We build indexing and pick-and-place axes for packaging machines, driven from our own servo drives. We need an industrial servo motor with low inertia for them, 8,000 a year.

1. Ratings: 6.21 N·m continuous at stall, 1.8 kW at 3500 rpm, 19.8 N·m peak for seconds. Rotor inertia at most 0.00045 kg·m². It must turn smoothly at creep speed.
2. The drive gives three phases at up to 230 V, 10 A rms continuous and 36 A rms for seconds.
3. Mounting: IEC FF115, with a 95 mm spigot at most 3 mm high and four 10 mm holes on a 115 mm circle. M8 screws go in from the motor's side. Shaft end 19 k6 × 40 mm, 6 mm key, M6 thread.
4. Shaft load: 550 N radial at the middle of the shaft end, for 20,000 h at 3500 rpm.
5. Body within 110 mm square. With the connectors facing the shaft, at most 195 mm behind the mounting face and 100 mm above the shaft axis. Mass at most 6.5 kg.
6. Feedback: absolute position over 4096 turns, 1024 sine/cosine periods a turn, 5 V supply.
7. Our cables have M23 quick-lock plugs, nine-way for power and seventeen-way for feedback. Fitters must be able to turn each outlet by hand from facing the shaft, outward, to facing the rear. It must stay where it is put.
8. A normally closed contact must warn the drive before the winding is harmed.
9. Rated in 40 °C air on an aluminium plate 305 × 305 × 12.7 mm, without a fan. Storage down to −30 °C.
10. IP50. Customers must be able to add a shaft seal without opening the motor.

The maker is an electric-motor company with casting, moulding, press, machining, grinding, winding, welding, heat-treatment and paint shops. It has regular suppliers of profiles, forgings, bearings, magnets, electronics, rubber and cable.

**Design reasoning**

**Torque, inertia and length pull on one rotor**

I start with the air gap, because three limits meet there. A permanent-magnet rotor gives torque in proportion to diameter squared times length, and inertia in proportion to diameter to the fourth times length. With a 52 mm stator bore and a 76.5 mm stack, 6.21 N·m needs a shear of 6.21 / (2π × 0.026² × 0.0765) = 19 kPa, reasonable without a fan.

As a solid steel cylinder 50.4 mm across, the rotor has about 0.00038 kg·m²; the gaps between its magnets make up for its ends. At the same shear a 60 mm bore would shorten the stack to 57 mm, but inertia would rise by a third to 0.00051, over the limit. A 45 mm bore would need a 102 mm stack and make the motor 200 mm long behind the mounting face, also over. So 52 × 76.5 stays.

I choose eight poles and twelve slots, with one coil on each tooth. Distributed coils would span a pole pitch and cross each other at the ends; tooth coils keep their end turns within about 13 mm of the stack. This pairing cogs 24 times a turn, every 15°. I therefore split the magnets into three rows, each turned 5° from the last.

The magnets are 4.5 mm thick NdFeB, 24 in all, bonded to flats and bound with a 0.3 mm aramid band. That leaves 0.5 mm between band and stator. At peak torque the glue sees 19.8 / 0.0207 = 957 N over 9,390 mm², or 0.1 MPa.

**Winding for the drive, and getting the heat out**

Each tooth takes 28 turns of 1.06 mm wire, so a phase has 112. I estimate 0.715 N·m per ampere warm, hence 8.7 A at stall. Cold, the constant is 0.78, so the voltage between leads at 3500 rpm is 0.78 / √3 × 366.5 = 165 V, leaving 65 V for the drops in the winding.

A phase has 0.44 Ω cold. At 125 °C the copper loses 3 × 8.7² × 0.44 × 1.41 = 141 W. I estimate that 125 °C is where the winding settles at stall.

The field alternates at 233 Hz at full speed. Eddy loss rises with the square of sheet thickness, so a 0.5 mm sheet would double it against 0.35 mm. The stator gets 218 sheets of M270-35A. The rotor sees a nearly steady field and can use 153 sheets of 0.5 mm.

Aramid liners and moulded PPS end insulators part wire from iron. The 24 coil ends go through a moulded carrier into a ring-shaped circuit board, which makes the series and star joints; that is repeatable at 96,000 coils a year. Three thermal switches in series, one on each phase, open at 140 °C. Epoxy fills the winding and covers board and joints.

**A housing that grips hot iron**

The stator is shrunk in with 0.18 mm of interference on 90 mm. Aluminium outgrows steel by about 11.5 × 10⁻⁶ per kelvin, so the grip lasts for 174 K of heating, to about 195 °C. The price is hoop stress: 0.002 × 69 GPa = 138 MPa, plus about 40 MPa at −30 °C. Die-cast A380 yields near 160 MPa and 6063-T6 near 170, so both fail. I use a 6061-T6 extrusion, which yields at 240 MPa. These are mean stresses; the 3 mm corners and the pin holes see more. Two 4 mm pins also clock the stack and back up the grip.

The corners of the section are cut back to a 48 mm radius, leaving 3 mm of wall, so that the M8 heads have room. Ribs beside them carry the end screws. Four long tie bolts would be fewer parts, but over 134 mm and 90 K the aluminium would stretch them by 0.14 mm and add about 210 MPa. Short M4 screws avoid that: eight in front, their heads sunk 2.2 mm below the mounting face, and four behind.

Front flange and rear housing are A380 die castings, machined where they locate something. At 8,000 a year the dies pay, and ribs, bosses and lead ways come with the shot. The cover is pressed from 1.52 mm aluminium.

**Shaft and bearings**

The 550 N act 34 mm ahead of the front bearing's centre, and the bearings are 113.5 mm apart. The front one carries 550 × 147.5 / 113.5 = 715 N, the rear one 165 N. A 6205, rated at 14 kN, reaches (14,000 / 715)³ = 7,500 million turns, or 35,700 h at 3500 rpm.

The 6205 is fixed: a retainer clamps its outer ring, and a shimmed circlip holds its inner ring against a collar. The rear 6202 floats against a wave spring, because housing and shaft differ by about 0.12 mm when hot. An O-ring keeps its outer ring from creeping. Both bearings have C3 clearance, FKM seals and polyurea grease.

The shaft is 42CrMo4. At the 18.5 mm relief behind the shaft end, the radial load gives 18 MPa in bending and peak torque 16 MPa in shear. The key bears at 2,080 N / 55 mm² = 38 MPa. Even with a notch factor of 3, bending and shear make √(54² + 3 × 48²) = 99 MPa, against some 400 MPa in fatigue. Strength is ample; the standard shaft end and the bearing seats set the sizes.

**Feedback and the two outlets**

I buy a 50 mm optical encoder with the required periods and turns. Its taper is drawn into the shaft by an M4 screw, and a spring plate holds its body against turning. Two bought M23 angled receptacles stand on a platform cast into the rear housing. Each turns on a friction sleeve, which I estimate holds about 1.3 N·m, and a lug stops it after 180° outward.

Three 1.5 mm² phase leads run from the board through a window in the rear bearing wall. The earth lead ends under a screw with a toothed washer. Eight encoder wires and two switch leads go to the feedback side. A grommet under each swivel grips every lead, so turning an elbow doesn't pull on the joints.

**Putting it together and opening it again**

The stack is bonded, lined and wound. Carrier and board go on, and the winding is soldered and tested before it drops into the hot housing and is potted. The rotor is built and balanced, then pressed into the flange's bearing; flange and rotor go in together, guided by a fixture against the magnets' pull. Rear housing, encoder, connectors and cover follow.

Four cover screws give access to the encoder. Once the encoder is off, the rotor comes out with the front flange. The stator can't be rewound, which I accept for the heat path and protection that the resin gives.

**Check against the brief**

- Stall torque and 1.8 kW: to be tested. I estimate the winding at 116 to 131 °C at rated power, depending on the plate's surface; the hot end is only 9 K below the switches, whose usual tolerance is 5 K. I still have to ask the buyer for the plate's finish; a bare one calls for lower losses.
- Peak torque: to be tested; I estimate 32 A, with the iron saturating.
- Inertia: met by calculation, 0.00038 kg·m² against 0.00045. Creep-speed smoothness: to be tested.
- Supply: current met by calculation, 8.7 A of 10 A at stall. Whether the 65 V left at full speed covers the winding's drops is to be tested.
- Mounting and shaft end: met: spigot 95 × 2.7 mm, four 10 mm holes on 115 mm, shaft end 19 k6 × 40 mm with 6 mm key and M6. A straight 6 mm key to the upper M8 screws passes the rear housing with only about 0.6 mm to spare.
- Shaft load: rating life met, 35,700 h against 20,000. Grease life at about 110 °C is to be tested.
- Size: met. The body is 98.5 mm across its labels (limit 110), 174.6 mm long behind the face (195), and 88.5 mm high above the axis (100). With an outlet turned to the rear the length is 190 mm.
- Mass: met, 5.5 kg of 6.5.
- Feedback and plugs: 4096 turns, 1024 periods, 5 V, and nine and seventeen contacts are met by the bought units. The encoder's heat limit isn't specified yet; it must be set from the temperature under the cover.
- Turning: met, 180° outward. Inward an outlet goes only 48°, and only with its neighbour turned aside. Holding friction is to be tested.
- Over-temperature contact: fitted; its response is to be tested.
- Storage at −30 °C: to be tested. At the worst tolerances I estimate 238 MPa in the housing against 240, which leaves almost no margin. That is again a mean, so the corners would pass 240; before release they must be thickened and the fit's tolerances narrowed.
- IP50: to be tested. A 25 × 47 × 7 seal goes in from outside, but the tolerance on its width can use up the 0.2 mm to the circlip, so bearing and circlip must move back.
- The skin may reach about 120 °C, hence the warning label.

design.py (build123d, millimetres) builds the pieces and their assembly, and ends with product, the parts list, where each made piece names the folder of its shop programs. Its other words: bodies: what moves as one, the first standing still; joins: how the copies of a body hold; joints: a tree, each at 0 in the pose drawn; after: joints that move first; holds_by: the pair that keeps a setting, or hand, or load; flexible: thin and springy; stops: copies that meet at the end of a range; cables: drawn only; order: each copy with the way it comes from, and how far; show: about six seconds of the product at work; stands: false if it is held, hung or bolted down; mounted: what a wall, door or bench holds; in_place: wound, tied or threaded where it sits; carries: the load of its use; yearly: how many are made in a year; spec: the ratings, loads, sizes and flows of such a product; drives: what moves each axis; tools: tool points with their payload. Part 1 of 2:

FILE: design.py
"""Low-inertia brushless servo motor, frame 115: 6.21 N m, 3500 rpm, 1.8 kW, with a multi-turn encoder and two M23 connectors.

Round pieces are built along their own Z, which points rearward in the motor; their Y points to the connectors.
A size that ends in _AT is a depth behind the mounting face.
"""
import functools
import math

from build123d import *


# ---- Frame: IEC 60072 flange FF115
SQUARE = 98.3
AXIS_H = SQUARE / 2
FLANGE_T, FLANGE_CORNER = 10.2, 6.5
BOLT_CIRCLE, BOLT_HOLE = 115, 10
PILOT_D, PILOT_H = 95, 2.7
HOUSING_L, REAR_L, COVER_T = 123.8, 35.5, 1.52
JOINT_AT = FLANGE_T + HOUSING_L
COVER_AT = JOINT_AT + REAR_L
STOCK = 0.5  # on the machined faces of the castings
LEAD_IN, CAST_R = 0.5, 0.6

# ---- Stator housing
RIB_TOP, WAIST_R = 31, 48
GROOVE_FROM, GROOVE_ROOT, GROOVE_TO, GROOVE_DEPTH = 11, 17, 22.3, 3
BORE_D, FRONT_SEAT_D = 90, 89
SCREW_OUT, SCREW_ACROSS = 44.5, 26.3
BODY_SCREW_L, BODY_THREAD, BODY_DRILL = 12, 10, 13
FRONT_SCREWS = [(i * a, j * b) for a, b in ((SCREW_OUT, SCREW_ACROSS), (SCREW_ACROSS, SCREW_OUT)) for i in (1, -1) for j in (1, -1)]
REAR_SCREWS = [(i * a, b) for a, b in ((SCREW_OUT, SCREW_ACROSS), (SCREW_ACROSS, -SCREW_OUT)) for i in (1, -1)]
DOWEL, DOWEL_D, DOWEL_L, DOWEL_IN = (18, 45.5), 3, 8, 5
FRONT_DOWEL = (-14, 46)
DOWEL_GRIP, DOWEL_HOLE, DOWEL_ROOM = 0.02, 3.2, 3.5
STATOR_PIN_D, STATOR_PIN_L, STATOR_PINS_AT = 4, 6, (45, 100)  # under the nameplate; they clock the stator and take its torque
SPIGOT_L, SPIGOT_PLAY, SPIGOT_BORE = 5, 0.06, 82
CORD, SEAL_GROOVE_W, SEAL_GROOVE_DEPTH, SEAL_GROOVE_FROM = 1.5, 2, 1.15, 1.5

# ---- Front flange
NOTCH_W, NOTCH_DEPTH, NOTCH_FROM = 7.6, 6.2, 17
FRONT_BEARING, FRONT_BEARING_AT = (25, 52, 15), 6.5  # 6205
FRONT_SHOULDER_AT = FRONT_BEARING_AT + FRONT_BEARING[2]
FRONT_HUB_D, FRONT_LIP_D, FRONT_LIP_T = 60, 45, 2.5
HUB_FACE_AT, WEB_TO, RECESS_D, WEB_RIB, RIB_AT, FRONT_BOSS_D = 5.2, 8.5, 90.4, 3, 14, 8.4

# ---- Bearing retainer: its spigot clamps the outer ring of the front bearing; its bore takes the optional seal 25 x 47 x 7
RETAINER_D, RETAINER_BORE, RETAINER_T, RETAINER_COLLAR_D, RETAINER_L = 75, 47, 3.5, 54, 8.7
RETAINER_NIP, RETAINER_PLAY = 0.2, 0.1  # it stands clear of the hub by more than the bearing's width varies
RETAINER_SPIGOT = FRONT_BEARING_AT - HUB_FACE_AT + RETAINER_NIP
RETAINER_SCREWS = [(i * 33, j * 33) for i, j in ((1, 0), (0, 1), (-1, 0), (0, -1))]

# ---- Cover and rear housing
CORNER_R, HEAD_HALF, HEAD_TOP, FOOT_HALF, FOOT_BOTTOM = 46, 34.6, 46, 20.5, -47.8
LOBE_HALF, LOBE_TOP, LOBE_BOTTOM, LOBE_CORNER = 47.1, 19.3, -30.7, 7
COVER_SCREWS = [(i * x, y) for x, y in ((30.7, 36), (41.4, -24.4)) for i in (1, -1)]
COVER_HOLE, COVER_PILOT_HOLE, COVER_PILOT_DEPTH = 3.9, 2.8, 10
CHANNEL_R, CHANNEL_DEPTH, DOME_FOOT_R, DOME_KNEE_R, DOME_H = 40.5, 3.3, 36.5, 29.5, 3.6
PANEL_AF, PANEL_DEPTH = 45, 0.4
REAR_PROUD, REAR_DRAFT, LUG_T, LUG_OUT, BAND_HALF, FLUTE_TIP = 0.5, 1, 4, 48.7, 36.6, 15.3
PLATFORM = 48.2
CAVITY_D, COVER_SEAT_D, COVER_SEAT_L, COVER_SEAL_D = 83.8, 84.4, 4, 88.2
COVER_SEAL_BORE = 2 * (CHANNEL_R + COVER_T)  # a ring of 83, stretched onto the cover's pilot, which carries it
REAR_BEARING, REAR_BEARING_AT = (15, 35, 11), 122  # 6202
REAR_HUB_D, REAR_HUB_L, REAR_HOLE_D = 43, 12.5, 26
WALL_FROM, WALL_TO, SPRING_H, FLOAT_PLAY = 1, 4.5, 2.5, 0.025
CREEP_GROOVE_D, CREEP_RING_AT = 37.5, REAR_BEARING_AT + REAR_BEARING[2] / 2  # an O-ring keeps the floating ring centred and from creeping
SPRING_SEAT = REAR_BEARING_AT + REAR_BEARING[2] + SPRING_H - JOINT_AT
WINDOW_R, WINDOW_W, WINDOW_ARC, WINDOW_ANGLES = 34.8, 9.4, 32, (57, 123)
BOSS_D, BOSS_TOP, BOSS_FOOT = 8, 6.5, -3
ENCODER_SCREWS = [(0, 31.5), (0, -31.5)]
EARTH_SCREW, LUG_SHEET, LOCK_WASHER_T = (33, -4), 0.8, 0.5
FRONT_CORES = [(42.3, -25.6, 6.2, 22.5, 2), (27.6, 40, 5, 9, 3.2), (*DOWEL, 3, 7.5, 3.5)]  # x, y, diameter, depth, draft
REAR_CORES = [(25.5, 42, 4.6, 9, 3.2), (19.5, 43.8, 4, 8, 3.5), (43.9, -18, 3.4, 10, 3), *[(x, y, COVER_PILOT_HOLE, 7, 2) for x, y in COVER_SCREWS if x > 0]]

# ---- Connectors: M23 x 1 receptacles; heights from the platform, the mouth toward +Y
CONNECTOR_X, CONNECTOR_AT, LEAD_HOLE = 20.1, 151.2, 18
BASE_W, BASE_H, BASE_SLOPE_H, BASE_SEAT, BASE_PITCH = 27.6, 4.3, 10.2, 4.2, 22.4
NECK_D, NECK_TOP = 24.6, 13
ELBOW_R, BARREL_R, BARREL_H, BARREL_L, ROOF_H, ROOF_HALF, ROOF_FALL = 13.1, 12.7, 26.7, 23.5, 40.3, 5, 1.3
NOSE_D, NOSE_L = 23, 15.5
SWIVEL_D, STEM_D, KNEE_BORE, INSERT_D, INSERT_FROM, INSERT_TO = 21, 17.4, 15, 17, 13, 30
SEAM = [(-15, 38.2), (-7, 33.4), (2, 26), (6, 20.5), (9.5, NECK_TOP)]
HOOD_SCREW_Y, HOOD_PIT_Y = -9.8, 18
GRIP_FLUTES, GRIP_W, GRIP_DEPTH = ((34, -3), (49, -1), (64, 3)), 2, 0.45  # degrees from the top, and where each begins
BASE_SCREWS = [(i * BASE_PITCH / 2, j * BASE_PITCH / 2) for i in (1, -1) for j in (1, -1)]
BASE_THREAD, BASE_DRILL = 4.6, 5.4
SWIVEL_TRAVEL, STOP_ARC, STOP_Z, STOP_H = 270, 20, 7.5, 1.1  # a lug in the base ends the knee's travel
SLEEVE_GRIP = 0.3  # the knee's stem squeezes each land of the hard rubber friction sleeve so far
POWER_LEAD, SIGNAL_LEAD, SWITCH_LEAD = 2.2, 1, 1.4  # over their insulation, which is double on the thermal switch's leads
GROMMET_T, GROMMET_BELOW, GROMMET_GRIP = 3.5, 4, 0.85  # under each swivel a grommet grips every lead in a hole of its own
POWER_PINS = [(2.1, -3.4), (-2.1, -3.4), (-4.6, 1), (4.6, 1)]  # phases A, B, C and earth D
SPARE_PINS = [(-4, 5), (-1.4, 6.3), (1.4, 6.3), (4, 5), (0, 2)]
FEEDBACK_PINS = [(r * math.sin(2 * math.pi * k / n), r * math.cos(2 * math.pi * k / n)) for r, n in ((6.3, 11), (3.2, 5), (0, 1)) for k in range(n)]  # contacts 1 to 17
ENCODER_CONTACTS, SWITCH_CONTACTS = (1, 2, 3, 4, 5, 6, 9, 10), (13, 14)
POWER_WAYS = [(1.8, -1.8), (-1.8, -1.8), (-1.8, 1.8), (1.8, 1.8)]  # of the leads through their grommet
ENCODER_WAYS = [tuple(0.65 * v for v in FEEDBACK_PINS[number - 1]) for number in ENCODER_CONTACTS]
SWITCH_WAYS = [(1.2, 0), (-1.2, 0)]

# ---- Stator: 12 slots; on a tooth, X runs outward and Y across
TEETH, STACK_L, STACK_AT = 12, 76.5, 35
STATOR_SHEET_T = 0.35  # thin, to keep the iron cool at full speed
STATOR_SHEETS = int(STACK_L / STATOR_SHEET_T)  # their bonding varnish makes up the stack's length
STATOR_D, STATOR_BORE = BORE_D + 0.18, 52  # a shrink fit that stays tight to 195 C
STATOR_NOTCH_W, STATOR_NOTCH_R = STATOR_PIN_D + 0.1, AXIS_H - STATOR_PIN_L - 0.15  # behind a tooth, for the housing's pins
RESIN_KEY_D, RESIN_KEY_W, RESIN_KEY_DEPTH, RESIN_KEY_AT = 16, 4, 1.5, STACK_AT + STACK_L + 4  # lock the potted stator against its shoulder
RESIN_KEYS = [90 * k + angle for k in range(4) for angle in (30, 60)]  # under the ribs
TOOTH_W, TIP_X, YOKE_X, SLOT_OPENING, SLOT_CORNER = 7, 27.25, 40, 3.5, 0.5  # the opening is three wires wide
PEG_R, PEG_HOLE, PEGS = 42.3, 2.5, 3
LINER_T, LINER_LIP, LINER_PROUD = 0.25, 1.9, 2.5  # the liner laps the insulator at each end of the stack
BASE_PLATE = LINER_PROUD + 0.2  # of the insulator; the ledge above it keeps the liner in place
BARE_WIRE, WIRE = 1.06, 1.157  # IEC 60317-13, class 200: the copper, and the largest size over grade 2 enamel
WIRE_PITCH, OUTER_LANE, NEEDLE_W = 1.19, 39.15, 2.5
LAYER_LANES = [range(9, -1, -1), range(8), range(6, -1, -1), range(3)]  # 28 turns in nested layers, stepped to leave 3 between two coils for the needle
CROSSOVERS = [*[0] * 9, 0.9, 1.1, *[0.2] * 6, 1.2, *[0.8] * 3, 0.9, 1.3, 1.3, 2.1, 2.3, 1.5]  # how far each turn lifts over those before it at the lead end
CORE_HALF = TOOTH_W / 2 + LINER_T
FIRST_TOOTH = 60  # phase U begins under the power connector
INSULATOR_D, INSULATOR_WALL, INSULATOR_H, GUARD_H, GUARD_W = 88.4, 1.5, 12.1, 9.3, 10
TAB_W, TAB_ACROSS, TAB_ANGLES = 3, -7, (0, 90, 210)  # unevenly spaced, so that carrier and board go on one way only
CARRIER_T, FUNNEL_D, FUNNEL_H, GUIDE_HOLE, LEAD_ROOM, CROWN_WINDOW = 2, 3.6, 1.4, 1.3, 3, (3.4, 8.6)
BOARD_D, BOARD_BORE, BOARD_T, COIL_HOLE, PHASE_HOLE = 85, 50, 1.6, 1.5, 1.9
CARRIER_AT = STACK_AT + STACK_L + INSULATOR_H
BOARD_AT = CARRIER_AT + CARRIER_T
BOARD_TOP = INSULATOR_H + CARRIER_T + BOARD_T
TAIL, REAR_POTTING, HUB_POTTING, POTTING_BORE = BOARD_TOP + 0.6, BOARD_TOP + 1.4, 10.2, 48  # the resin covers the board and all its joints
PAD_R, PHASE_PADS = 33.3, [WINDOW_ANGLES[0] + 8.5 * k for k in (-1, 0, 1)]  # U, V, W
SWITCH, SWITCH_R, SWITCH_ANGLES = (4.4, 8.5, 2.8), 33.2, (90, 120, 150)  # one on a coil of each phase
SWITCH_SEAT = BASE_PLATE + 7.8  # the crown of the third layer, on which it lies
LINK_SLEEVE, SWITCH_SLEEVE, SWITCH_HOLE, SLEEVE_ANGLE = 1.4, 3, 3.4, SWITCH_ANGLES[1] + 1.5  # its leads rise midway between two pads

# ---- Rotor: 8 poles in three skewed rows
POLES, ROWS, SKEW = 8, 3, 5
ROTOR_SHEET_T = 0.5
ROTOR_SHEETS = int(STACK_L / ROTOR_SHEET_T)
CORE_FLAT, CORE_BORE, MAGNET_W, MAGNET_L, MAGNET_EDGE = 20.7, 24, 15.4, 25.4, 1.7
MAGNET_R, BAND_T = 25.2, 0.3
RING_D, RING_T = 46, 4
CORE_KEY_W, CORE_KEY_L, CORE_KEYWAY_DEPTH, CORE_NOTCH_R = 4, 70, 2.5, 13.8  # DIN 6885 A
PACK_TURN = SKEW - 3 * 360 / POLES  # a sheet has three notches so far apart, and each row takes the key in another
SHAFT_D, SHAFT_L, END_THREAD = 19, 40, 16  # IEC 60072 shaft end 19 k6 x 40 with M6
KEY_W, KEY_L, KEY_GRIP, KEYWAY_DEPTH, KEYWAY_L, KEYWAY_RUNOUT = 6, 25, 0.03, 3.5, 26, 16  # DIN 6885 with a P9 keyway
COLLAR_D, COLLAR_TO, CORE_SEAT_TO, REAR_SHOULDER_D, SHAFT_END_AT = 31, STACK_AT - RING_T, STACK_AT + STACK_L + RING_T + 1, 20, 135
K6, RELIEF_W, RELIEF_DEPTH = 0.01, 1.5, 0.25  # the shaft end and both bearing seats are ground to k6
CORE_GRIP, KNURL_DEPTH = 0.04, 0.15  # the seat of core and rings is tight and has a straight knurl, which is drawn plain
SHAFT_RING_GROOVE, SHAFT_RING_W, SHAFT_RING_T = 23.9, 1.3, 1.2  # DIN 471
SHIM_T = 0.3  # DIN 988, picked to fill the room between ring and bearing
SHAFT_RING_AT = FRONT_BEARING_AT - SHIM_T - SHAFT_RING_T
TAPER_D, TAPER_L, TAPER, TAPER_THREAD = 9.25, 9, 1 / 3, 17  # encoder seat 1:3 with M4

# ---- Encoder; heights from its torque plate
ENCODER_AT = JOINT_AT + BOSS_TOP
ENCODER_D, ENCODER_L, ENCODER_BASE, ENCODER_HUB, ENCODER_NECK = 50, 30.5, 12, 12, 3
TORQUE_PLATE_T, LEAF_W, LEAF_OUT, LEAF_H = 0.3, 8, 28.3, 14
DISC_Z, SENSOR_Z, COUNTER_Z, ENCODER_BOARD_T, ENCODER_SCREW_Z, POST_R = 13.8, 16.5, 24, 1.2, 24.5, 21.5
PLUG_X, PLUG_Z, CATCH_H = -ENCODER_D / 2 - 4.5, SENSOR_Z + ENCODER_BOARD_T + 2.5, 0.6

# ---- Labels
LABEL, LABEL_AT, NAMEPLATE, NAMEPLATE_AT, LABEL_T, LABEL_CORNER = (36, 20), 110, (70, 20), 72, 0.1, 2.5

LOW = (Align.CENTER, Align.CENTER, Align.MIN)
HIGH = (Align.CENTER, Align.CENTER, Align.MAX)


def lean(height, degrees):
    """How far a drafted wall leans over its height."""
    return height * math.tan(math.radians(degrees))


def polar(radius, degrees):
    return radius * math.cos(math.radians(degrees)), radius * math.sin(math.radians(degrees))


def angle_of(point):
    return math.degrees(math.atan2(point[1], point[0]))


def turned(point, degrees):
    """A point (x, y, ...) turned about the origin."""
    c, s = polar(1, degrees)
    return (point[0] * c - point[1] * s, point[0] * s + point[1] * c, *point[2:])


def round_corners(sketch, corners):
    """The sketch with a radius at the vertex nearest to each (x, y, radius)."""
    face = sketch.face()
    for x, y, radius in corners:
        face = face.fillet_2d(radius, [face.vertices().sort_by_distance((x, y, 0))[0]])
    return face


def outline(points, plane=Plane.XY):
    """A face through points (x, y) or (x, y, corner radius)."""
    clockwise = sum(a[0] * b[1] - b[0] * a[1] for a, b in zip(points, [*points[1:], points[0]])) < 0
    with BuildSketch() as sketch:
        Polygon(*[p[:2] for p in (points[::-1] if clockwise else points)], align=None)
    return plane * round_corners(sketch.sketch, [p for p in points if len(p) > 2])


def section(*points):
    """A half section (radius, z) to revolve about Z."""
    return outline(points, Plane.XZ)


def tapped_hole(d, core, thread, drill):
    """A blind thread from z = 0 downward, with the rest of its core hole."""
    with BuildPart() as hole:
        Cylinder(d / 2, thread, align=HIGH)
        Cylinder(core / 2, drill, align=HIGH)
    return hole.part


def core_pin(d, depth, draft):
    """A die's pin with a rounded tip, from z = 0 upward."""
    with BuildPart() as pin:
        revolve(section((0, 0), (d / 2, 0), (d / 2 - lean(depth, draft), depth, CAST_R), (0, depth)), Axis.Z)
    return pin.part


def cast_boss(d, height):
    """A drafted boss with a rounded foot, from z = 0 upward."""
    foot = d / 2 + 0.3
    with BuildPart() as boss:
        revolve(section((0, -1), (foot + 1, -1), (foot + 1, 0), (foot, 0, CAST_R), (d / 2, height), (0, height)), Axis.Z)
    return boss.part


# ---------------------------------------------------------------- housings

def housing_outline():
    """The extruded section: ribs, V grooves and a middle pad on three sides, a plain top, corners cut back to the waist."""
    waist = math.sqrt(WAIST_R ** 2 - RIB_TOP ** 2)
    groove = [(AXIS_H, GROOVE_FROM, 1), (AXIS_H - GROOVE_DEPTH, GROOVE_ROOT, 2), (AXIS_H, GROOVE_TO, 1)]
    grooved = [(x, -y, r) for x, y, r in groove[::-1]] + groove
    points = []
    for angle in (0, 90, 180, 270):
        edge = 3 if angle in (90, 270) else 1
        side = [(waist, -RIB_TOP, 1), (AXIS_H, -RIB_TOP, edge), *([] if angle == 90 else grooved), (AXIS_H, RIB_TOP, edge), (waist, RIB_TOP, 1)]
        points += [turned(p, angle) for p in side]
    return points


def housing_section():
    with BuildSketch() as sketch:
        Polygon(*[p[:2] for p in housing_outline()], align=None)
        Circle(WAIST_R)
    return round_corners(sketch.sketch, housing_outline())


def resin_key_places():
    return [polar(BORE_D / 2 + RESIN_KEY_DEPTH - RESIN_KEY_D / 2, angle) for angle in RESIN_KEYS]


def resin_keys():
    """Eight scallops in the bore behind the stack, which the potting fills."""
    with BuildPart() as keys:
        with Locations(*resin_key_places()):
            Cylinder(RESIN_KEY_D / 2, RESIN_KEY_W, align=LOW)
        Hole(BORE_D / 2 - 1)
    return keys.part


def make_stator_housing():
    shoulder = STACK_AT - FLANGE_T
    front, bore = FRONT_SEAT_D / 2, BORE_D / 2
    with BuildPart() as housing:
        extrude(housing_section(), HOUSING_L, dir=(0, 0, 1))
        revolve(section((0, 0), (front + LEAD_IN, 0), (front, 2 * LEAD_IN), (front, shoulder), (bore, shoulder),
                        (bore, HOUSING_L - 2 * LEAD_IN), (bore + LEAD_IN, HOUSING_L), (0, HOUSING_L)), Axis.Z, mode=Mode.SUBTRACT)
        with Locations(*[Location((x, y, 0), (180, 0, 0)) for x, y in FRONT_SCREWS], *[(x, y, HOUSING_L) for x, y in REAR_SCREWS]):
            add(tapped_hole(4, 3.3, BODY_THREAD, BODY_DRILL), mode=Mode.SUBTRACT)
        with Locations(Location((*FRONT_DOWEL, 0), (180, 0, 0)), (*DOWEL, HOUSING_L)):
            add(tapped_hole(DOWEL_D - DOWEL_GRIP, DOWEL_D - 0.2, DOWEL_IN, DOWEL_IN + 0.6), mode=Mode.SUBTRACT)
        with Locations((0, 0, RESIN_KEY_AT - FLANGE_T)):
            add(resin_keys(), mode=Mode.SUBTRACT)
        with Locations(*[Location((-AXIS_H, 0, depth - FLANGE_T), (0, 90, 0)) for depth in STATOR_PINS_AT]):
            Cylinder((STATOR_PIN_D - DOWEL_GRIP) / 2, STATOR_PIN_L, align=LOW, mode=Mode.SUBTRACT)
    return housing.part


def screw_pocket(side):
    """The floor of a pocket in the flange's rim: round about its screw, then along the pilot toward the middle of the side."""
    r, out = NOTCH_W / 2, AXIS_H + 4
    head = lambda degrees: (SCREW_OUT + polar(r, degrees)[0], side * (SCREW_ACROSS + polar(r, degrees)[1]))
    with BuildSketch() as pocket:
        with BuildLine():
            ThreePointArc(head(90), head(150), head(206))
            Polyline(head(206), (SCREW_OUT + 0.6, side * NOTCH_FROM), (out, side * NOTCH_FROM), (out, head(90)[1]), head(90))
        make_face()
    return round_corners(pocket.sketch, [(SCREW_OUT + 0.6, side * NOTCH_FROM, 1.5)])


@functools.cache
def flange_casting():
    """The front flange as it leaves the die; the parting is the rear face of the plate."""
    front, nose, back = -STOCK, -PILOT_H - STOCK, FLANGE_T + STOCK
    spigot_end, hub_end, floor = back + SPIGOT_L, FRONT_SHOULDER_AT + FRONT_LIP_T, FRONT_SHOULDER_AT - STOCK
    pilot, spigot, hub, seat = PILOT_D / 2 + STOCK, FRONT_SEAT_D / 2 + STOCK, FRONT_HUB_D / 2, FRONT_BEARING[1] / 2 - 0.3
    web = HUB_FACE_AT - STOCK
    with BuildPart() as casting:
        with BuildSketch(Plane.XY.offset(back)):
            RectangleRounded(SQUARE, SQUARE, FLANGE_CORNER)
        extrude(amount=front - back, taper=1.5)
        with Locations((0, 0, front)):
            Cylinder(spigot + 0.7, back - front, align=LOW, mode=Mode.SUBTRACT)
        revolve(section((seat, web), (RECESS_D / 2 - lean(web - nose, 3.6), web, 1), (RECESS_D / 2, nose),
                        (pilot - 0.15, nose), (pilot, front, 0.5), (pilot + 0.7, front), (spigot + 1, back), (spigot, back, 0.5), (spigot - 0.2, spigot_end), (SPIGOT_BORE / 2, spigot_end),
                        (SPIGOT_BORE / 2 - lean(spigot_end - WEB_TO, 4), WEB_TO, 1), (hub + lean(hub_end - WEB_TO, 2.5), WEB_TO, 1), (hub, hub_end, 1),
                        (FRONT_LIP_D / 2 + 0.3, hub_end), (FRONT_LIP_D / 2, floor), (seat - lean(floor - web, 2.4), floor, 0.8)), Axis.Z)
        # ribs from the hub to the spigot, and cored bosses for the retainer's screws
        with BuildSketch(Plane.XY.offset(WEB_TO - 1)):
            with PolarLocations((hub + SPIGOT_BORE / 2) / 2, 8, 22.5):
                Rectangle(SPIGOT_BORE / 2 - hub + 2, WEB_RIB + 0.6)
        extrude(amount=RIB_AT - WEB_TO + 1, taper=4)
        fillet(casting.edges(Select.NEW), CAST_R)
        with Locations(*[(x, y, WEB_TO) for x, y in RETAINER_SCREWS]):
            add(cast_boss(FRONT_BOSS_D, RIB_AT - WEB_TO))
        with Locations(*[(x, y, web) for x, y in RETAINER_SCREWS]):
            add(core_pin(3.1, 8, 3.4), mode=Mode.SUBTRACT)
        # pockets for the screw heads, which widen to the rim
        for angle in (0, 90, 180, 270):
            for i in (1, -1):
                extrude(Plane.XY.offset(NOTCH_DEPTH).rotated((0, 0, angle)) * screw_pocket(i), NOTCH_DEPTH - nose, dir=(0, 0, -1), taper=-4, mode=Mode.SUBTRACT)
        # cores that keep the ears from being solid lumps
        with Locations(*[(*polar(pilot + 3.4, 45 + 90 * k + i * 8.5), front) for k in range(4) for i in (1, -1)]):
            add(core_pin(5, NOTCH_DEPTH - front, 4), mode=Mode.SUBTRACT)
        with PolarLocations(BOLT_CIRCLE / 2, 4, 45):
            with Locations((0, 0, front)):
                Cone(BOLT_HOLE / 2 - 0.3, BOLT_HOLE / 2 - 0.3 - lean(back - front, 3), back - front, align=LOW, mode=Mode.SUBTRACT)
    return casting.part


def spigot_stock(diameter, face, way):
    """What the lathe takes off a joint face and its spigot, with the O-ring groove; the spigot stands out from z = face toward way."""
    r, root = (diameter - SPIGOT_PLAY) / 2, diameter / 2 - SEAL_GROOVE_DEPTH
    steps = [(SQUARE, 0), (r, 0), (r, SEAL_GROOVE_FROM), (root, SEAL_GROOVE_FROM), (root, SEAL_GROOVE_FROM + SEAL_GROOVE_W), (r, SEAL_GROOVE_FROM + SEAL_GROOVE_W),
             (r, SPIGOT_L - LEAD_IN), (r - LEAD_IN, SPIGOT_L), (SPIGOT_BORE / 2 - 1, SPIGOT_L), (SPIGOT_BORE / 2 - 1, SPIGOT_L + 1), (SQUARE, SPIGOT_L + 1)]
    return section(*[(x, face + way * z) for x, z in steps])


def make_front_flange():
    pilot, seat, pad = PILOT_D / 2, FRONT_BEARING[1] / 2, RETAINER_D / 2 + 1
    with BuildPart() as flange:
        add(flange_casting())
        revolve(spigot_stock(FRONT_SEAT_D, FLANGE_T, 1), Axis.Z, mode=Mode.SUBTRACT)
        # mounting face, pilot, the face under the retainer, and the bearing's seat
        revolve(section((SQUARE, 0), (pilot, 0), (pilot, LEAD_IN - PILOT_H), (pilot - LEAD_IN, -PILOT_H), (pad, -PILOT_H), (pad, HUB_FACE_AT), (seat + LEAD_IN, HUB_FACE_AT),
                        (seat, HUB_FACE_AT + LEAD_IN), (seat, FRONT_SHOULDER_AT), (0, FRONT_SHOULDER_AT), (0, -PILOT_H - 1), (SQUARE, -PILOT_H - 1)), Axis.Z, mode=Mode.SUBTRACT)
        with Locations(*RETAINER_SCREWS):
            Cylinder(4 / 2, RIB_AT, align=LOW, mode=Mode.SUBTRACT)
        with PolarLocations(BOLT_CIRCLE / 2, 4, 45):
            Hole(BOLT_HOLE / 2)
        with Locations(*FRONT_SCREWS):
            Hole(4.5 / 2)
        with Locations((*FRONT_DOWEL, FLANGE_T)):
            Cylinder(DOWEL_HOLE / 2, DOWEL_ROOM, align=HIGH, mode=Mode.SUBTRACT)
    return flange.part


def make_bearing_retainer():
    """Its Z points out of the motor, from the face that bears on the bearing."""
    bore, spigot, plate = RETAINER_BORE / 2, (FRONT_BEARING[1] - RETAINER_PLAY) / 2, RETAINER_SPIGOT + RETAINER_T
    with BuildPart() as retainer:
        revolve(section((bore, 0), (spigot - 0.3, 0), (spigot, 0.3), (spigot, RETAINER_SPIGOT), (RETAINER_D / 2, RETAINER_SPIGOT), (RETAINER_D / 2, plate), (RETAINER_COLLAR_D / 2, plate),
                        (RETAINER_COLLAR_D / 2, RETAINER_L), (bore + LEAD_IN, RETAINER_L), (bore, RETAINER_L - LEAD_IN)), Axis.Z)
        with Locations(*RETAINER_SCREWS):
            Hole(4.5 / 2)
    return retainer.part


def cross_outline(grow=0.0, top=HEAD_TOP, lobe_corner=LOBE_CORNER):
    """The outline of cover and rear housing: a square head, two side lobes and a foot, joined by four straight slants whose ends lie on a circle."""
    r, head, lobe, foot = CORNER_R + grow, HEAD_HALF + grow, LOBE_HALF + grow, FOOT_HALF + grow
    upper, lower, bottom = LOBE_TOP + grow, LOBE_BOTTOM - grow, FOOT_BOTTOM - grow
    chord = lambda v: math.sqrt(r * r - v * v)
    corners = [(head, top, 0.8 + grow), (head, chord(head), 3), (chord(upper), upper, 2), (lobe, upper, 2.8 + grow), (lobe, lower, lobe_corner),
               (chord(lower), lower, 3), (foot, -chord(foot), 3), (foot, bottom, 3.5 + grow)]
    return outline(corners + [(-x, y, radius) for x, y, radius in corners[::-1]])


@functools.cache
def rear_flutes():
    """Six V flutes that start near a point at the cover and deepen into the grooves of the stator housing."""
    out = AXIS_H + 25
    with BuildPart() as flutes:
        for angle in (0, 180, 270):
            face = (LOBE_HALF if angle != 270 else -FOOT_BOTTOM) + REAR_PROUD
            for i in (1, -1):
                deep = [(out, GROOVE_FROM), (AXIS_H, GROOVE_FROM), (AXIS_H - GROOVE_DEPTH, GROOVE_ROOT), (AXIS_H, GROOVE_TO), (out, GROOVE_TO)]
                tip = [(out, FLUTE_TIP - 1.2), (face + 0.5, FLUTE_TIP - 1.2), (face - 0.1, FLUTE_TIP), (face + 0.5, FLUTE_TIP + 1.06), (out, FLUTE_TIP + 1.06)]
                loft([outline([turned((x, i * y), angle) for x, y in points], Plane.XY.offset(z)) for points, z in ((deep, -STOCK), (tip, REAR_L + STOCK))], ruled=True)
    return flutes.part


@functools.cache
def rear_lead_cores():
    """The two ways for the leads, cored down from the platform."""
    with BuildPart() as cores:
        with Locations(Plane.XZ.offset(-PLATFORM - 2)):
            with Locations(*[(i * CONNECTOR_X, CONNECTOR_AT - JOINT_AT) for i in (1, -1)]):
                Cone(LEAD_HOLE / 2, LEAD_HOLE / 2 - lean(23, 2.2), 23, align=LOW)
    return cores.part


@functools.cache
def rear_cavity():
    """The encoder's room, as far as the rear die half forms it."""
    end, wall = REAR_L + STOCK, CAVITY_D / 2
    with BuildPart() as room:
        revolve(section((0, WALL_TO), (wall - lean(end - WALL_TO, 1.7), WALL_TO, 1), (wall, end), (0, end)), Axis.Z)
        with Locations(*[(x, y, WALL_TO) for x, y in ENCODER_SCREWS + [EARTH_SCREW]]):
            add(cast_boss(BOSS_D, BOSS_TOP + STOCK - WALL_TO), mode=Mode.SUBTRACT)
    return room.part


def lead_window():
    top = WALL_TO + 1.2
    with BuildPart() as window:
        for z, width in ((WALL_FROM, WINDOW_W - 2 * lean(top - WALL_FROM, 5)), (top, WINDOW_W)):
            with BuildSketch(Plane.XY.offset(z)):
                SlotArc(Edge.make_circle(WINDOW_R, start_angle=-WINDOW_ARC / 2, end_angle=WINDOW_ARC / 2), width)
        loft(ruled=True)
    return window.part


@functools.cache
def rear_casting():
    """The rear housing as it leaves the die; the parting is its joint face."""
    face, end, nose = -STOCK, REAR_L + STOCK, -REAR_HUB_L - STOCK
    grow = REAR_PROUD + lean(end - face, REAR_DRAFT)
    spigot, spigot_end, hub, seat, floor = BORE_D / 2 + STOCK, face - SPIGOT_L, REAR_HUB_D / 2, REAR_BEARING[1] / 2 - 0.3, SPRING_SEAT - STOCK
    with BuildPart() as casting:
        # the lower corner of each lobe tightens from the cover's radius to that of the stator housing's rib
        loft([Plane.XY.offset(z) * cross_outline(g, PLATFORM + g - 0.3, corner) for z, g, corner in ((face, grow, 2), (end, REAR_PROUD, LOBE_CORNER + REAR_PROUD))], ruled=True)
        # lugs for the four screws, in line with the ribs of the stator housing
        lug = lambda corner: [(RIB_TOP, GROOVE_ROOT), (LUG_OUT, GROOVE_ROOT), (LUG_OUT, RIB_TOP, corner), (RIB_TOP, RIB_TOP)]
        # the upper ones run on as a raised band up the sides of the head
        band = [*lug(1.5)[:3], (BAND_HALF, RIB_TOP, 1), (BAND_HALF, PLATFORM + STOCK, 1), (RIB_TOP, PLATFORM + STOCK)]
        for points in (band, [(y, -x, *r) for x, y, *r in lug(3.5)]):
            for i in (1, -1):
                extrude(outline([(i * x, y, *r) for x, y, *r in points], Plane.XY.offset(face)), LUG_T - face, dir=(0, 0, 1), taper=2.5)
        add(rear_flutes(), mode=Mode.SUBTRACT)
        add(rear_cavity(), mode=Mode.SUBTRACT)
        with Locations((0, 0, face)):
            Cylinder(spigot - 1, WALL_FROM + 1 - face, align=LOW, mode=Mode.SUBTRACT)
        # spigot, bearing wall and hub
        revolve(section((spigot + 0.8, WALL_TO - 1), (spigot + 0.8, face), (spigot, face, CAST_R), (spigot - 0.2, spigot_end), (SPIGOT_BORE / 2 + 0.5, spigot_end), (SPIGOT_BORE / 2, WALL_FROM, 0.8),
                        (hub + lean(WALL_FROM - nose, 2.8), WALL_FROM, 1), (hub, nose), (seat, nose), (seat - lean(floor - nose, 2.6), floor, 0.8), (0, floor),
                        (0, WALL_TO - 1)), Axis.Z)
        with Locations((0, 0, floor)):
            Cone(REAR_HOLE_D / 2, REAR_HOLE_D / 2 + 0.3, WALL_TO - floor, align=LOW, mode=Mode.SUBTRACT)
        with Locations(*[Location((x, y, WALL_FROM), (180, 0, 0)) for x, y in ENCODER_SCREWS + [EARTH_SCREW]]):
            add(cast_boss(BOSS_D - 0.6, WALL_FROM - BOSS_FOOT))
        # windows for the winding's leads
        with Locations(*[Rot(0, 0, angle) for angle in WINDOW_ANGLES]):
            add(lead_window(), mode=Mode.SUBTRACT)
        # blind cores in the thick corners, hidden by the stator housing and by the cover
        for x, y, d, depth, draft in FRONT_CORES:
            with Locations((x, y, face), (-x, y, face)):
                add(core_pin(d, depth, draft), mode=Mode.SUBTRACT)
        for x, y, d, depth, draft in REAR_CORES:
            with Locations(*[Location((i * x, y, end), (180, 0, 0)) for i in (1, -1)]):
                add(core_pin(d, depth, draft), mode=Mode.SUBTRACT)
        add(rear_lead_cores(), mode=Mode.SUBTRACT)
    return casting.part


def platform_screws():
    """(x, z) of the connectors' screws on the platform."""
    return [(i * CONNECTOR_X + x, CONNECTOR_AT - JOINT_AT + z) for i in (1, -1) for x, z in BASE_SCREWS]


def make_rear_housing():
    seat, pilot, seal = (REAR_BEARING[1] + FLOAT_PLAY) / 2, COVER_SEAT_D / 2, COVER_SEAL_D / 2
    with BuildPart() as housing:
        add(rear_casting())
        revolve(spigot_stock(BORE_D, 0, -1), Axis.Z, mode=Mode.SUBTRACT)
        # seat of the floating bearing and its wave spring
        revolve(section((0, SPRING_SEAT), (seat, SPRING_SEAT), (seat, LEAD_IN - REAR_HUB_L), (seat + LEAD_IN, -REAR_HUB_L), (REAR_HUB_D / 2 + 1, -REAR_HUB_L),
                        (REAR_HUB_D / 2 + 1, -REAR_HUB_L - 1), (0, -REAR_HUB_L - 1)), Axis.Z, mode=Mode.SUBTRACT)
        with Locations((0, 0, CREEP_RING_AT - JOINT_AT)):
            Cylinder(CREEP_GROOVE_D / 2, SEAL_GROOVE_W, mode=Mode.SUBTRACT)
        # rear face, with the seat for the cover's pilot and its O-ring
        revolve(section((0, REAR_L - COVER_SEAT_L), (pilot, REAR_L - COVER_SEAT_L), (pilot, REAR_L - SEAL_GROOVE_DEPTH), (seal, REAR_L - SEAL_GROOVE_DEPTH),
                        (seal, REAR_L), (SQUARE, REAR_L), (SQUARE, REAR_L + 1), (0, REAR_L + 1)), Axis.Z, mode=Mode.SUBTRACT)
        with Locations((0, PLATFORM, 0)):
            Box(SQUARE, 5, 3 * REAR_L, align=(Align.CENTER, Align.MIN, Align.CENTER), mode=Mode.SUBTRACT)
        with Locations(*[Location((x, PLATFORM, z), (-90, 0, 0)) for x, z in platform_screws()]):
            add(tapped_hole(2.5, 2.05, BASE_THREAD, BASE_DRILL), mode=Mode.SUBTRACT)
        with Locations(*[(x, y, BOSS_TOP) for x, y in ENCODER_SCREWS + [EARTH_SCREW]]):
            Cylinder(BOSS_D / 2 + 0.5, 1, align=LOW, mode=Mode.SUBTRACT)
        for places, d in ((ENCODER_SCREWS, 3), ([EARTH_SCREW], 4)):
            with Locations(*[(x, y, BOSS_TOP) for x, y in places]):
                Cylinder(d / 2, BOSS_TOP - BOSS_FOOT, align=HIGH, mode=Mode.SUBTRACT)
        with Locations(*REAR_SCREWS):
            Cylinder(4.5 / 2, LUG_T, align=LOW, mode=Mode.SUBTRACT)
        with Locations(*[(x, y, REAR_L) for x, y in COVER_SCREWS]):
            Cylinder(COVER_PILOT_HOLE / 2, COVER_PILOT_DEPTH, align=HIGH, mode=Mode.SUBTRACT)
        with Locations(DOWEL):
            Cylinder(DOWEL_HOLE / 2, DOWEL_ROOM, align=LOW, mode=Mode.SUBTRACT)
    return housing.part


def cover_side(outer, reach):
    """One face of the pressed cover as (radius, z, corner radius), from the axis out to reach: crown, dome, channel and rim."""
    t = COVER_T
    crown, floor = t + DOME_H, t - CHANNEL_DEPTH
    if outer:
        return [(0, crown), (DOME_KNEE_R, crown, 12), (DOME_FOOT_R, floor, 1), (CHANNEL_R, floor, 0.8), (CHANNEL_R, t, 0.8 + t), (reach, t)]
    shift = t * math.tan(math.atan2(crown - floor, DOME_FOOT_R - DOME_KNEE_R) / 2)
    return [(0, crown - t), (DOME_KNEE_R - shift, crown - t, 12 - t), (DOME_FOOT_R - shift, floor - t, 1 + t), (CHANNEL_R + t, floor - t, 0.8 + t), (CHANNEL_R + t, 0, 0.8), (reach, 0)]


def cover_panel(z):
    """The eight-sided panel that is sunk into the crown, under a face at z."""
    with BuildPart() as panel:
        with BuildSketch(Plane.XY.offset(z)) as sketch:
            RegularPolygon(PANEL_AF / 2, 8, major_radius=False, rotation=22.5)
            fillet(sketch.vertices(), 5)
        extrude(amount=-PANEL_DEPTH, taper=65)
    return panel.part


def make_cover():
    with BuildPart() as cover:
        revolve(section(*cover_side(True, 70), *cover_side(False, 70)[::-1]), Axis.Z)
        extrude(cross_outline(), 10, both=True, mode=Mode.INTERSECT)
        add(cover_panel(DOME_H))
        add(cover_panel(DOME_H + COVER_T), mode=Mode.SUBTRACT)
        with Locations(*COVER_SCREWS):
            Hole(COVER_HOLE / 2)
    return cover.part


def make_label():
    with BuildPart() as label:
        with BuildSketch():
            RectangleRounded(*LABEL, LABEL_CORNER)
        extrude(amount=LABEL_T)
    return label.part


def make_nameplate():
    with BuildPart() as plate:
        with BuildSketch():
            RectangleRounded(*NAMEPLATE, LABEL_CORNER)
        extrude(amount=LABEL_T)
    return plate.part


# ---------------------------------------------------------------- stator

def slot_side(inset=0.0):
    """One flank of a slot, from the tooth's tip along the tooth to the middle of the slot's bottom, on a tooth that lies along X."""
    half = 180 / TEETH
    tip, yoke, flank = TIP_X + inset, YOKE_X - inset, TOOTH_W / 2 + inset
    return [(tip, flank, SLOT_CORNER + LINER_T - inset), (yoke, flank, SLOT_CORNER + LINER_T - inset), (yoke, lean(yoke, half))]


def across_slot(points):
    """The points of one flank, followed by their mirror image on the next tooth."""
    return points + [turned((x, -y, *r), 360 / TEETH) for x, y, *r in points[-2::-1]]


def slot_outline():
    """A slot with its opening, which runs on into the bore."""
    edge = lambda x: (x, lean(x, 180 / TEETH) - SLOT_OPENING / 2 / math.cos(math.pi / TEETH))
    return across_slot([edge(STATOR_BORE / 2 - 2), edge(TIP_X), *slot_side()])


def stator_notch(play=0.0):
    """The notch that slides over the housing's pins."""
    half, floor, out = STATOR_NOTCH_W / 2 + play, STATOR_NOTCH_R - play, STATOR_D / 2 + 0.5
    return [(-out, half), (-out, -half), (-floor, -half, 0.3), (-floor, half, 0.3)]


def make_stator_lamination():
    with BuildPart() as lamination:
        with BuildSketch():
            Circle(STATOR_D / 2)
            Circle(STATOR_BORE / 2, mode=Mode.SUBTRACT)
            with PolarLocations(0, TEETH):
                add(outline(slot_outline()), mode=Mode.SUBTRACT)
            with PolarLocations(PEG_R, PEGS):
                Circle(PEG_HOLE / 2, mode=Mode.SUBTRACT)
            add(outline(stator_notch()), mode=Mode.SUBTRACT)
        extrude(amount=STATOR_SHEET_T)
    return lamination.part


def liner_side(inset):
    flank = slot_side(inset)
    return across_slot([(flank[0][0], TOOTH_W / 2 + LINER_LIP), *flank[:2], (*flank[2], SLOT_CORNER + LINER_T - inset)])


def make_slot_liner():
    with BuildPart() as liner:
        extrude(outline(liner_side(0) + liner_side(LINER_T)[::-1]), STACK_L + 2 * LINER_PROUD)
    return liner.part


def tab_outline(play=0.0):
    """A tab on the insulator's wall or, with play, the notch that takes it."""
    inner, half = YOKE_X - play, TAB_W / 2 + play
    outer, corner = (BOARD_D / 2 + 1, 0.5) if play else (YOKE_X + INSULATOR_WALL - 0.1, 0.6)
    return [(inner, TAB_ACROSS - half, corner), (outer, TAB_ACROSS - half, corner), (outer, TAB_ACROSS + half, corner), (inner, TAB_ACROSS + half, corner)]


@functools.cache
def make_winding_insulator():
    """Covers one end of the stack. Its base has the lamination's slots, and the liners stand in them. Above their ends
    come a round back on each tooth, a guard at the bore, and a wall whose tabs place the lead carrier and the board."""
    inner, outer = TIP_X + LINER_T, YOKE_X - LINER_T
    ledge, wall_h = Plane.XY.offset(BASE_PLATE), INSULATOR_H - BASE_PLATE
    with BuildPart() as tooth:
        with BuildSketch(Plane.YZ.offset(inner - 0.4)):
            with Locations((0, BASE_PLATE)):
                Circle(CORE_HALF)
                Rectangle(10, 10, align=(Align.CENTER, Align.MAX), mode=Mode.SUBTRACT)
        extrude(amount=outer - inner + 0.8)
        with BuildSketch(ledge):
            with Locations((inner, 0)):
                Rectangle(3, GUARD_W, align=(Align.MAX, Align.CENTER))
            Circle(STATOR_BORE / 2 + 0.2, mode=Mode.SUBTRACT)
        extrude(amount=GUARD_H - BASE_PLATE, taper=0.6)
    hollow = CORE_HALF - INSULATOR_WALL
    with BuildPart() as core:
        loft([outline([(inner + k, -w), (outer - k, -w), (outer - k, w), (inner + k, w)], Plane.XY.offset(z))
              for k, w, z in ((0.3, hollow, 0), (0.4, hollow - 0.1, BASE_PLATE), (0.6, 0.9, BASE_PLATE + hollow - 0.2))], ruled=True)
    with BuildPart() as insulator:
        with BuildSketch():
            Circle(INSULATOR_D / 2)
            Circle(STATOR_BORE / 2 + 0.2, mode=Mode.SUBTRACT)
            with PolarLocations(0, TEETH):
                add(outline(slot_outline()), mode=Mode.SUBTRACT)
            add(outline(stator_notch(0.2)), mode=Mode.SUBTRACT)
        extrude(amount=BASE_PLATE)
        with BuildSketch(ledge):
            RegularPolygon(YOKE_X + INSULATOR_WALL + 0.1, TEETH, major_radius=False, rotation=180 / TEETH)
            RegularPolygon(outer, TEETH, major_radius=False, rotation=180 / TEETH, mode=Mode.SUBTRACT)
        extrude(amount=wall_h, taper=0.7)
        # gaps through which the resin reaches the housing
        with BuildSketch(Plane.XY.offset(INSULATOR_H / 2)):
            with PolarLocations(outer + 2, TEETH, 180 / TEETH):
                Rectangle(6, 3)
        extrude(amount=INSULATOR_H / 2, taper=-2, mode=Mode.SUBTRACT)
        with PolarLocations(0, TEETH):
            add(tooth.part)
            add(core.part, mode=Mode.SUBTRACT)
        for angle in TAB_ANGLES:
            extrude(outline([turned(p, angle) for p in tab_outline()], Plane.XY.offset(INSULATOR_H)), CARRIER_T + BOARD_T, taper=1)
        with PolarLocations(PEG_R, PEGS):
            Cone(PEG_HOLE / 2 - 0.2, PEG_HOLE / 2 - 0.05, 2, align=HIGH)
    return insulator.part


def coil_turns():
    """(x, y, layer) of each turn beside its tooth. No later turn covers the first, so that the start lead gets out."""
    rise = WIRE_PITCH * math.sin(math.radians(60))
    return [(OUTER_LANE - (k + layer % 2 / 2) * WIRE_PITCH, CORE_HALF + WIRE / 2 + layer * rise, layer) for layer, lanes in enumerate(LAYER_LANES) for k in lanes]


def coil_runs():
    """The straight runs of the wire, as (start, end); half circles join them beyond the ends of the liners."""
    backs = [STACK_L + TAIL, *[STACK_L + BASE_PLATE + lift for lift in CROSSOVERS], STACK_L + TAIL]
    return [run for (x, y, _), start, end in zip(coil_turns(), backs, backs[1:]) for run in (((x, -y, start), (x, -y, -BASE_PLATE)), ((x, y, -BASE_PLATE), (x, y, end)))]


def coil_ends():
    """(x, y) of a coil's start and finish."""
    runs = coil_runs()
    return runs[0][0][:2], runs[-1][1][:2]


def make_coil():
    runs = coil_runs()
    with BuildPart() as coil:  # 28 turns of enamelled wire
        with BuildLine() as wire:
            for (start, end), following in zip(runs, runs[1:] + [None]):
                run = Line(start, end)
                if following:
                    TangentArc(end, following[0], tangent=run % 1)
        with BuildSketch(Plane(runs[0][0], z_dir=(0, 0, -1))):
            Circle(WIRE / 2)
        sweep(path=Wire(wire.edges()))
    return coil.part


def coil_holes():
    """(x, y) of the start and the finish of all twelve coils, from the first tooth on."""
    return [[turned(end, FIRST_TOOTH + k * 360 / TEETH) for end in coil_ends()] for k in range(TEETH)]


def board_blank():
    """What lead carrier and board share: the ring, its three notches, and the hole for the thermal switch's sleeve."""
    with BuildSketch() as blank:
        Circle(BOARD_D / 2)
        Circle(BOARD_BORE / 2, mode=Mode.SUBTRACT)
        with Locations(*[Rot(0, 0, angle) for angle in TAB_ANGLES]):
            add(outline(tab_outline(0.1)), mode=Mode.SUBTRACT)
        with Locations(polar(SWITCH_R, SLEEVE_ANGLE)):
            Circle(SWITCH_HOLE / 2, mode=Mode.SUBTRACT)
    return blank.sketch


def switch_places(z):
    return [Location((*polar(SWITCH_R, angle), z), (0, 0, angle)) for angle in SWITCH_ANGLES]


def make_lead_carrier():
    """Lies between the coils and the board."""
    with BuildPart() as carrier:
        extrude(board_blank(), CARRIER_T)
        # funnels gather the 24 coil ends and stand them in line with the board's holes
        with Locations(*[end for coil in coil_holes() for end in coil]):
            Hole(GUIDE_HOLE / 2)
            Cone(FUNNEL_D / 2, GUIDE_HOLE / 2, FUNNEL_H, align=LOW, mode=Mode.SUBTRACT)
        # room for the soldered ends of the phase leads
        with Locations(*[polar(PAD_R, angle) for angle in PHASE_PADS]):
            Hole(LEAD_ROOM / 2)
        # windows for the crowns of the coils
        with BuildSketch():
            with PolarLocations(YOKE_X - LINER_T - CROWN_WINDOW[0] / 2, TEETH):
                RectangleRounded(*CROWN_WINDOW, 0.8)
        extrude(amount=CARRIER_T, mode=Mode.SUBTRACT)
        # pockets that hold the thermal switches down on the end turns
        with Locations(*switch_places(SWITCH_SEAT - INSULATOR_H)):
            Box(SWITCH[0] + 0.1, SWITCH[1] + 0.1, SWITCH[2], align=LOW, mode=Mode.SUBTRACT)
    return carrier.part


def make_connection_board():
    with BuildPart() as board:  # joins the coils of each phase in series, and the phases in star
        extrude(board_blank(), BOARD_T)
        with Locations(*[end for coil in coil_holes() for end in coil]):
            Hole(COIL_HOLE / 2)
        with Locations(*[polar(PAD_R, angle) for angle in PHASE_PADS]):
            Hole(PHASE_HOLE / 2)
    return board.part

@functools.cache
def make_thermal_switch():
    """Three switches in series, each in an insulating cap, with their sleeved links and leads."""
    with BuildPart() as triplet:
        with Locations(*switch_places(0)):
            Box(*SWITCH, align=LOW)
        with BuildSketch(Plane.XZ.rotated((0, 0, SWITCH_ANGLES[0]))):
            with Locations((SWITCH_R, LINK_SLEEVE / 2 + 0.1)):
                Circle(LINK_SLEEVE / 2)
        revolve(axis=Axis.Z, revolution_arc=SWITCH_ANGLES[-1] - SWITCH_ANGLES[0])
        with Locations((*polar(SWITCH_R, SLEEVE_ANGLE), SWITCH[2])):
            Cylinder(SWITCH_SLEEVE / 2, REAR_POTTING - SWITCH_SEAT - SWITCH[2], align=LOW)
    return triplet.part


def wound_tooth():
    """The room that a tooth takes with its liner, its coil and the coil's two ends."""
    inner, outer, turns = TIP_X + LINER_T, YOKE_X - LINER_T, coil_turns()
    with BuildPart() as tooth:
        for layer in range(len(LAYER_LANES)):
            half = max(y for _, y, k in turns if k == layer) + WIRE / 2
            crossings = [(min(a[0], b[0]), lift) for a, b, lift in zip(turns, turns[1:], CROSSOVERS) if b[2] == layer]
            start = min(x for x, _ in crossings) - WIRE / 2 if layer else inner
            front, back = -BASE_PLATE, STACK_L + BASE_PLATE + max(lift for _, lift in crossings) + 0.1
            with BuildSketch(Plane.YZ.offset(start)):
                with Locations((0, (front + back) / 2)):
                    SlotCenterToCenter(back - front, 2 * half, rotation=90)
            extrude(amount=outer - start + 0.2)
        with Locations(*[(x, y, STACK_L) for x, y in coil_ends()]):
            Cylinder(WIRE / 2 + 0.01, TAIL, align=LOW)
        tip = slot_outline()[:2]
        extrude(outline([*[(x, -y) for x, y in tip], (inner, -tip[1][1]), (inner, tip[1][1]), *tip[::-1]], Plane.XY.offset(-BASE_PLATE)), STACK_L + 2 * BASE_PLATE)
    return tooth.part


def make_potting():
    """The resin between the coils, round the end turns and over the board, poured under vacuum round a stepped mandrel."""
    bore, hub, step = STATOR_BORE / 2, FRONT_HUB_D / 2 + 0.5, STACK_L + GUARD_H + 0.5
    with BuildPart() as potting:
        revolve(section((bore, 0), (bore, -HUB_POTTING), (hub, -HUB_POTTING), (hub + 2, -INSULATOR_H), (FRONT_SEAT_D / 2, -INSULATOR_H), (FRONT_SEAT_D / 2, 0)), Axis.Z)
        revolve(section((bore, STACK_L), (BORE_D / 2, STACK_L), (BORE_D / 2, STACK_L + REAR_POTTING), (POTTING_BORE / 2, STACK_L + REAR_POTTING), (POTTING_BORE / 2, step), (bore, step)), Axis.Z)
        with Locations((0, 0, RESIN_KEY_AT - STACK_AT)):
            add(resin_keys())
        with BuildSketch(Plane.XY.offset(-BASE_PLATE)):
            Circle(INSULATOR_D / 2)
        extrude(amount=STACK_L + 2 * BASE_PLATE, mode=Mode.SUBTRACT)
        with BuildSketch(Plane.XY.offset(-BASE_PLATE)):
            RegularPolygon(YOKE_X - LINER_T - 0.05, TEETH, major_radius=False, rotation=180 / TEETH)
            Circle(bore, mode=Mode.SUBTRACT)
        extrude(amount=STACK_L + 2 * BASE_PLATE)
        tooth = wound_tooth()
        with PolarLocations(0, TEETH):
            add(tooth, mode=Mode.SUBTRACT)
        with Locations(Location((0, 0, 0), (180, 0, 0)), (0, 0, STACK_L)):
            add(make_winding_insulator(), mode=Mode.SUBTRACT)
        with Locations((0, 0, STACK_L + INSULATOR_H)):
            add(make_tube(BOARD_BORE, BOARD_D, CARRIER_T + BOARD_T), mode=Mode.SUBTRACT)
        with Locations((0, 0, STACK_L + SWITCH_SEAT)):
            add(make_thermal_switch(), mode=Mode.SUBTRACT)
        with Locations(*[(*polar(PAD_R, angle), STACK_L + BOARD_TOP) for angle in PHASE_PADS]):
            Cylinder(POWER_LEAD / 2, REAR_POTTING - BOARD_TOP, align=LOW, mode=Mode.SUBTRACT)
    return potting.part


# ---------------------------------------------------------------- rotor

def shaft_steps():
    """(diameter, depth where it ends) of the shaft from its front end on."""
    return [(SHAFT_D + K6, 0), (FRONT_BEARING[0] + K6, FRONT_SHOULDER_AT), (COLLAR_D, COLLAR_TO), (CORE_BORE + CORE_GRIP, CORE_SEAT_TO),
            (REAR_SHOULDER_D, REAR_BEARING_AT), (REAR_BEARING[0] + K6, SHAFT_END_AT)]


def shaft_grooves():
    """(diameter, from, to): the groove of the retaining ring, and a relief at the shoulder of each seat."""
    reliefs = ((SHAFT_D, -RELIEF_W), (FRONT_BEARING[0], FRONT_SHOULDER_AT - RELIEF_W), (CORE_BORE, COLLAR_TO), (REAR_BEARING[0], REAR_BEARING_AT))
    return [(SHAFT_RING_GROOVE, SHAFT_RING_AT, SHAFT_RING_AT + SHAFT_RING_W), *[(d - 2 * RELIEF_DEPTH, z, z + RELIEF_W) for d, z in reliefs]]


def make_shaft():
    end, front, collar, core, shoulder, rear = [d / 2 for d, _ in shaft_steps()]
    with BuildPart() as shaft:
        revolve(section((0, -SHAFT_L), (end - 1, -SHAFT_L), (end, 1 - SHAFT_L), (end, 0), (front - 0.3, 0), (front, 1), (front, FRONT_SHOULDER_AT), (collar, FRONT_SHOULDER_AT),
                        (collar, COLLAR_TO), (core, COLLAR_TO), (core, CORE_SEAT_TO - 1), (core - 0.3, CORE_SEAT_TO), (shoulder, CORE_SEAT_TO), (shoulder, REAR_BEARING_AT),
                        (rear, REAR_BEARING_AT), (rear, SHAFT_END_AT - 1), (rear - LEAD_IN, SHAFT_END_AT), (0, SHAFT_END_AT)), Axis.Z)
        for d, start, stop in shaft_grooves():
            revolve(section((d / 2, start), (collar, start), (collar, stop), (d / 2, stop)), Axis.Z, mode=Mode.SUBTRACT)
        # M6 in the front end, behind a centre
        with Locations(Location((0, 0, -SHAFT_L), (180, 0, 0))):
            add(tapped_hole(6, 5, END_THREAD, END_THREAD + 3), mode=Mode.SUBTRACT)
            Cone(2.5, 3.5, 1, align=HIGH, mode=Mode.SUBTRACT)
        # the encoder's taper, and the thread that draws it in
        with Locations((0, 0, SHAFT_END_AT)):
            add(tapped_hole(4, 3.3, TAPER_THREAD, TAPER_THREAD + 3), mode=Mode.SUBTRACT)
            Cone((TAPER_D - TAPER * TAPER_L) / 2, TAPER_D / 2, TAPER_L, align=HIGH, mode=Mode.SUBTRACT)
        # the keyway is open at the end and runs out in a radius
        with BuildSketch(Plane.YZ):
            with Locations((end - KEYWAY_DEPTH + KEYWAY_RUNOUT, KEYWAY_L / 2 - SHAFT_L)):
                SlotCenterToCenter(KEYWAY_L, 2 * KEYWAY_RUNOUT, rotation=90)
        extrude(amount=(KEY_W - KEY_GRIP) / 2, both=True, mode=Mode.SUBTRACT)
        # the keyway that sets the skew of the core, in line with it
        with BuildSketch(Plane.XZ.offset(CORE_KEYWAY_DEPTH - core)):
            with Locations((0, STACK_AT + STACK_L / 2)):
                SlotOverall(CORE_KEY_L, CORE_KEY_W, rotation=90)
        extrude(amount=-CORE_KEYWAY_DEPTH, mode=Mode.SUBTRACT)
    return shaft.part


def make_key():
    with BuildPart() as key:  # its round, chamfered nose leads a hub on
        with BuildSketch(Plane.XZ):
            with Locations((0, KEY_W / 2)):
                Circle(KEY_W / 2)
                Rectangle(KEY_W, KEY_L - KEY_W / 2, align=(Align.CENTER, Align.MIN))
        extrude(amount=-KEY_W)
        chamfer(key.edges().group_by(Axis.Y)[0] + key.edges().group_by(Axis.Y)[-1], 0.4)
    return key.part


def make_core_key():
    with BuildPart() as key:
        with BuildSketch(Plane.XZ):
            SlotOverall(CORE_KEY_L, CORE_KEY_W, rotation=90)
        extrude(amount=-CORE_KEY_W)
        chamfer(key.edges().group_by(Axis.Y)[0] + key.edges().group_by(Axis.Y)[-1], 0.2)
    return key.part


def core_notches():
    """The three key notches in a rotor lamination's bore."""
    half = CORE_KEY_W / 2 + 0.03
    notch = [(half, CORE_BORE / 2 - 1), (half, CORE_NOTCH_R, 0.3), (-half, CORE_NOTCH_R, 0.3), (-half, CORE_BORE / 2 - 1)]
    return [[turned(p, k * PACK_TURN) for p in notch] for k in (-1, 0, 1)]


def core_outline():
    """Eight flats for the magnets, with a nib between neighbours that places them."""
    seat, top = MAGNET_W / 2 + 0.1, CORE_FLAT + 0.8
    return [turned(p, k * 360 / POLES) for k in range(POLES) for p in ((top, -seat, 0.3), (CORE_FLAT, -seat), (CORE_FLAT, seat), (top, seat, 0.3))]


def make_rotor_lamination():
    with BuildPart() as lamination:
        extrude(outline(core_outline()), ROTOR_SHEET_T)
        Hole(CORE_BORE / 2)
        extrude([outline(notch) for notch in core_notches()], ROTOR_SHEET_T, mode=Mode.SUBTRACT)
    return lamination.part


def make_magnet():
    half = MAGNET_W / 2
    with BuildPart() as magnet:  # loaf-shaped, its edges thinned against cogging; north and south alternate round the rotor
        with BuildSketch():
            with BuildLine():
                Polyline(polar(MAGNET_R, 9), (CORE_FLAT + MAGNET_EDGE, half), (CORE_FLAT, half), (CORE_FLAT, -half), (CORE_FLAT + MAGNET_EDGE, -half), polar(MAGNET_R, -9))
                CenterArc((0, 0), MAGNET_R, -9, 18)
            make_face()
        extrude(amount=MAGNET_L)
    return magnet.part


def make_tube(bore, outside, length):
    with BuildPart() as tube:
        Cylinder(outside / 2, length, align=LOW)
        Hole(bore / 2)
    return tube.part


def make_rotor_band():
    return make_tube(2 * MAGNET_R, 2 * (MAGNET_R + BAND_T), STACK_L)


def make_balancing_ring():
    with BuildPart() as ring:  # drawn without the cuts that balance each rotor
        Cylinder(RING_D / 2, RING_T, align=LOW)
        Hole(CORE_BORE / 2)
        chamfer(ring.edges().filter_by(GeomType.CIRCLE).group_by(Axis.Z)[-1], LEAD_IN)
    return ring.part
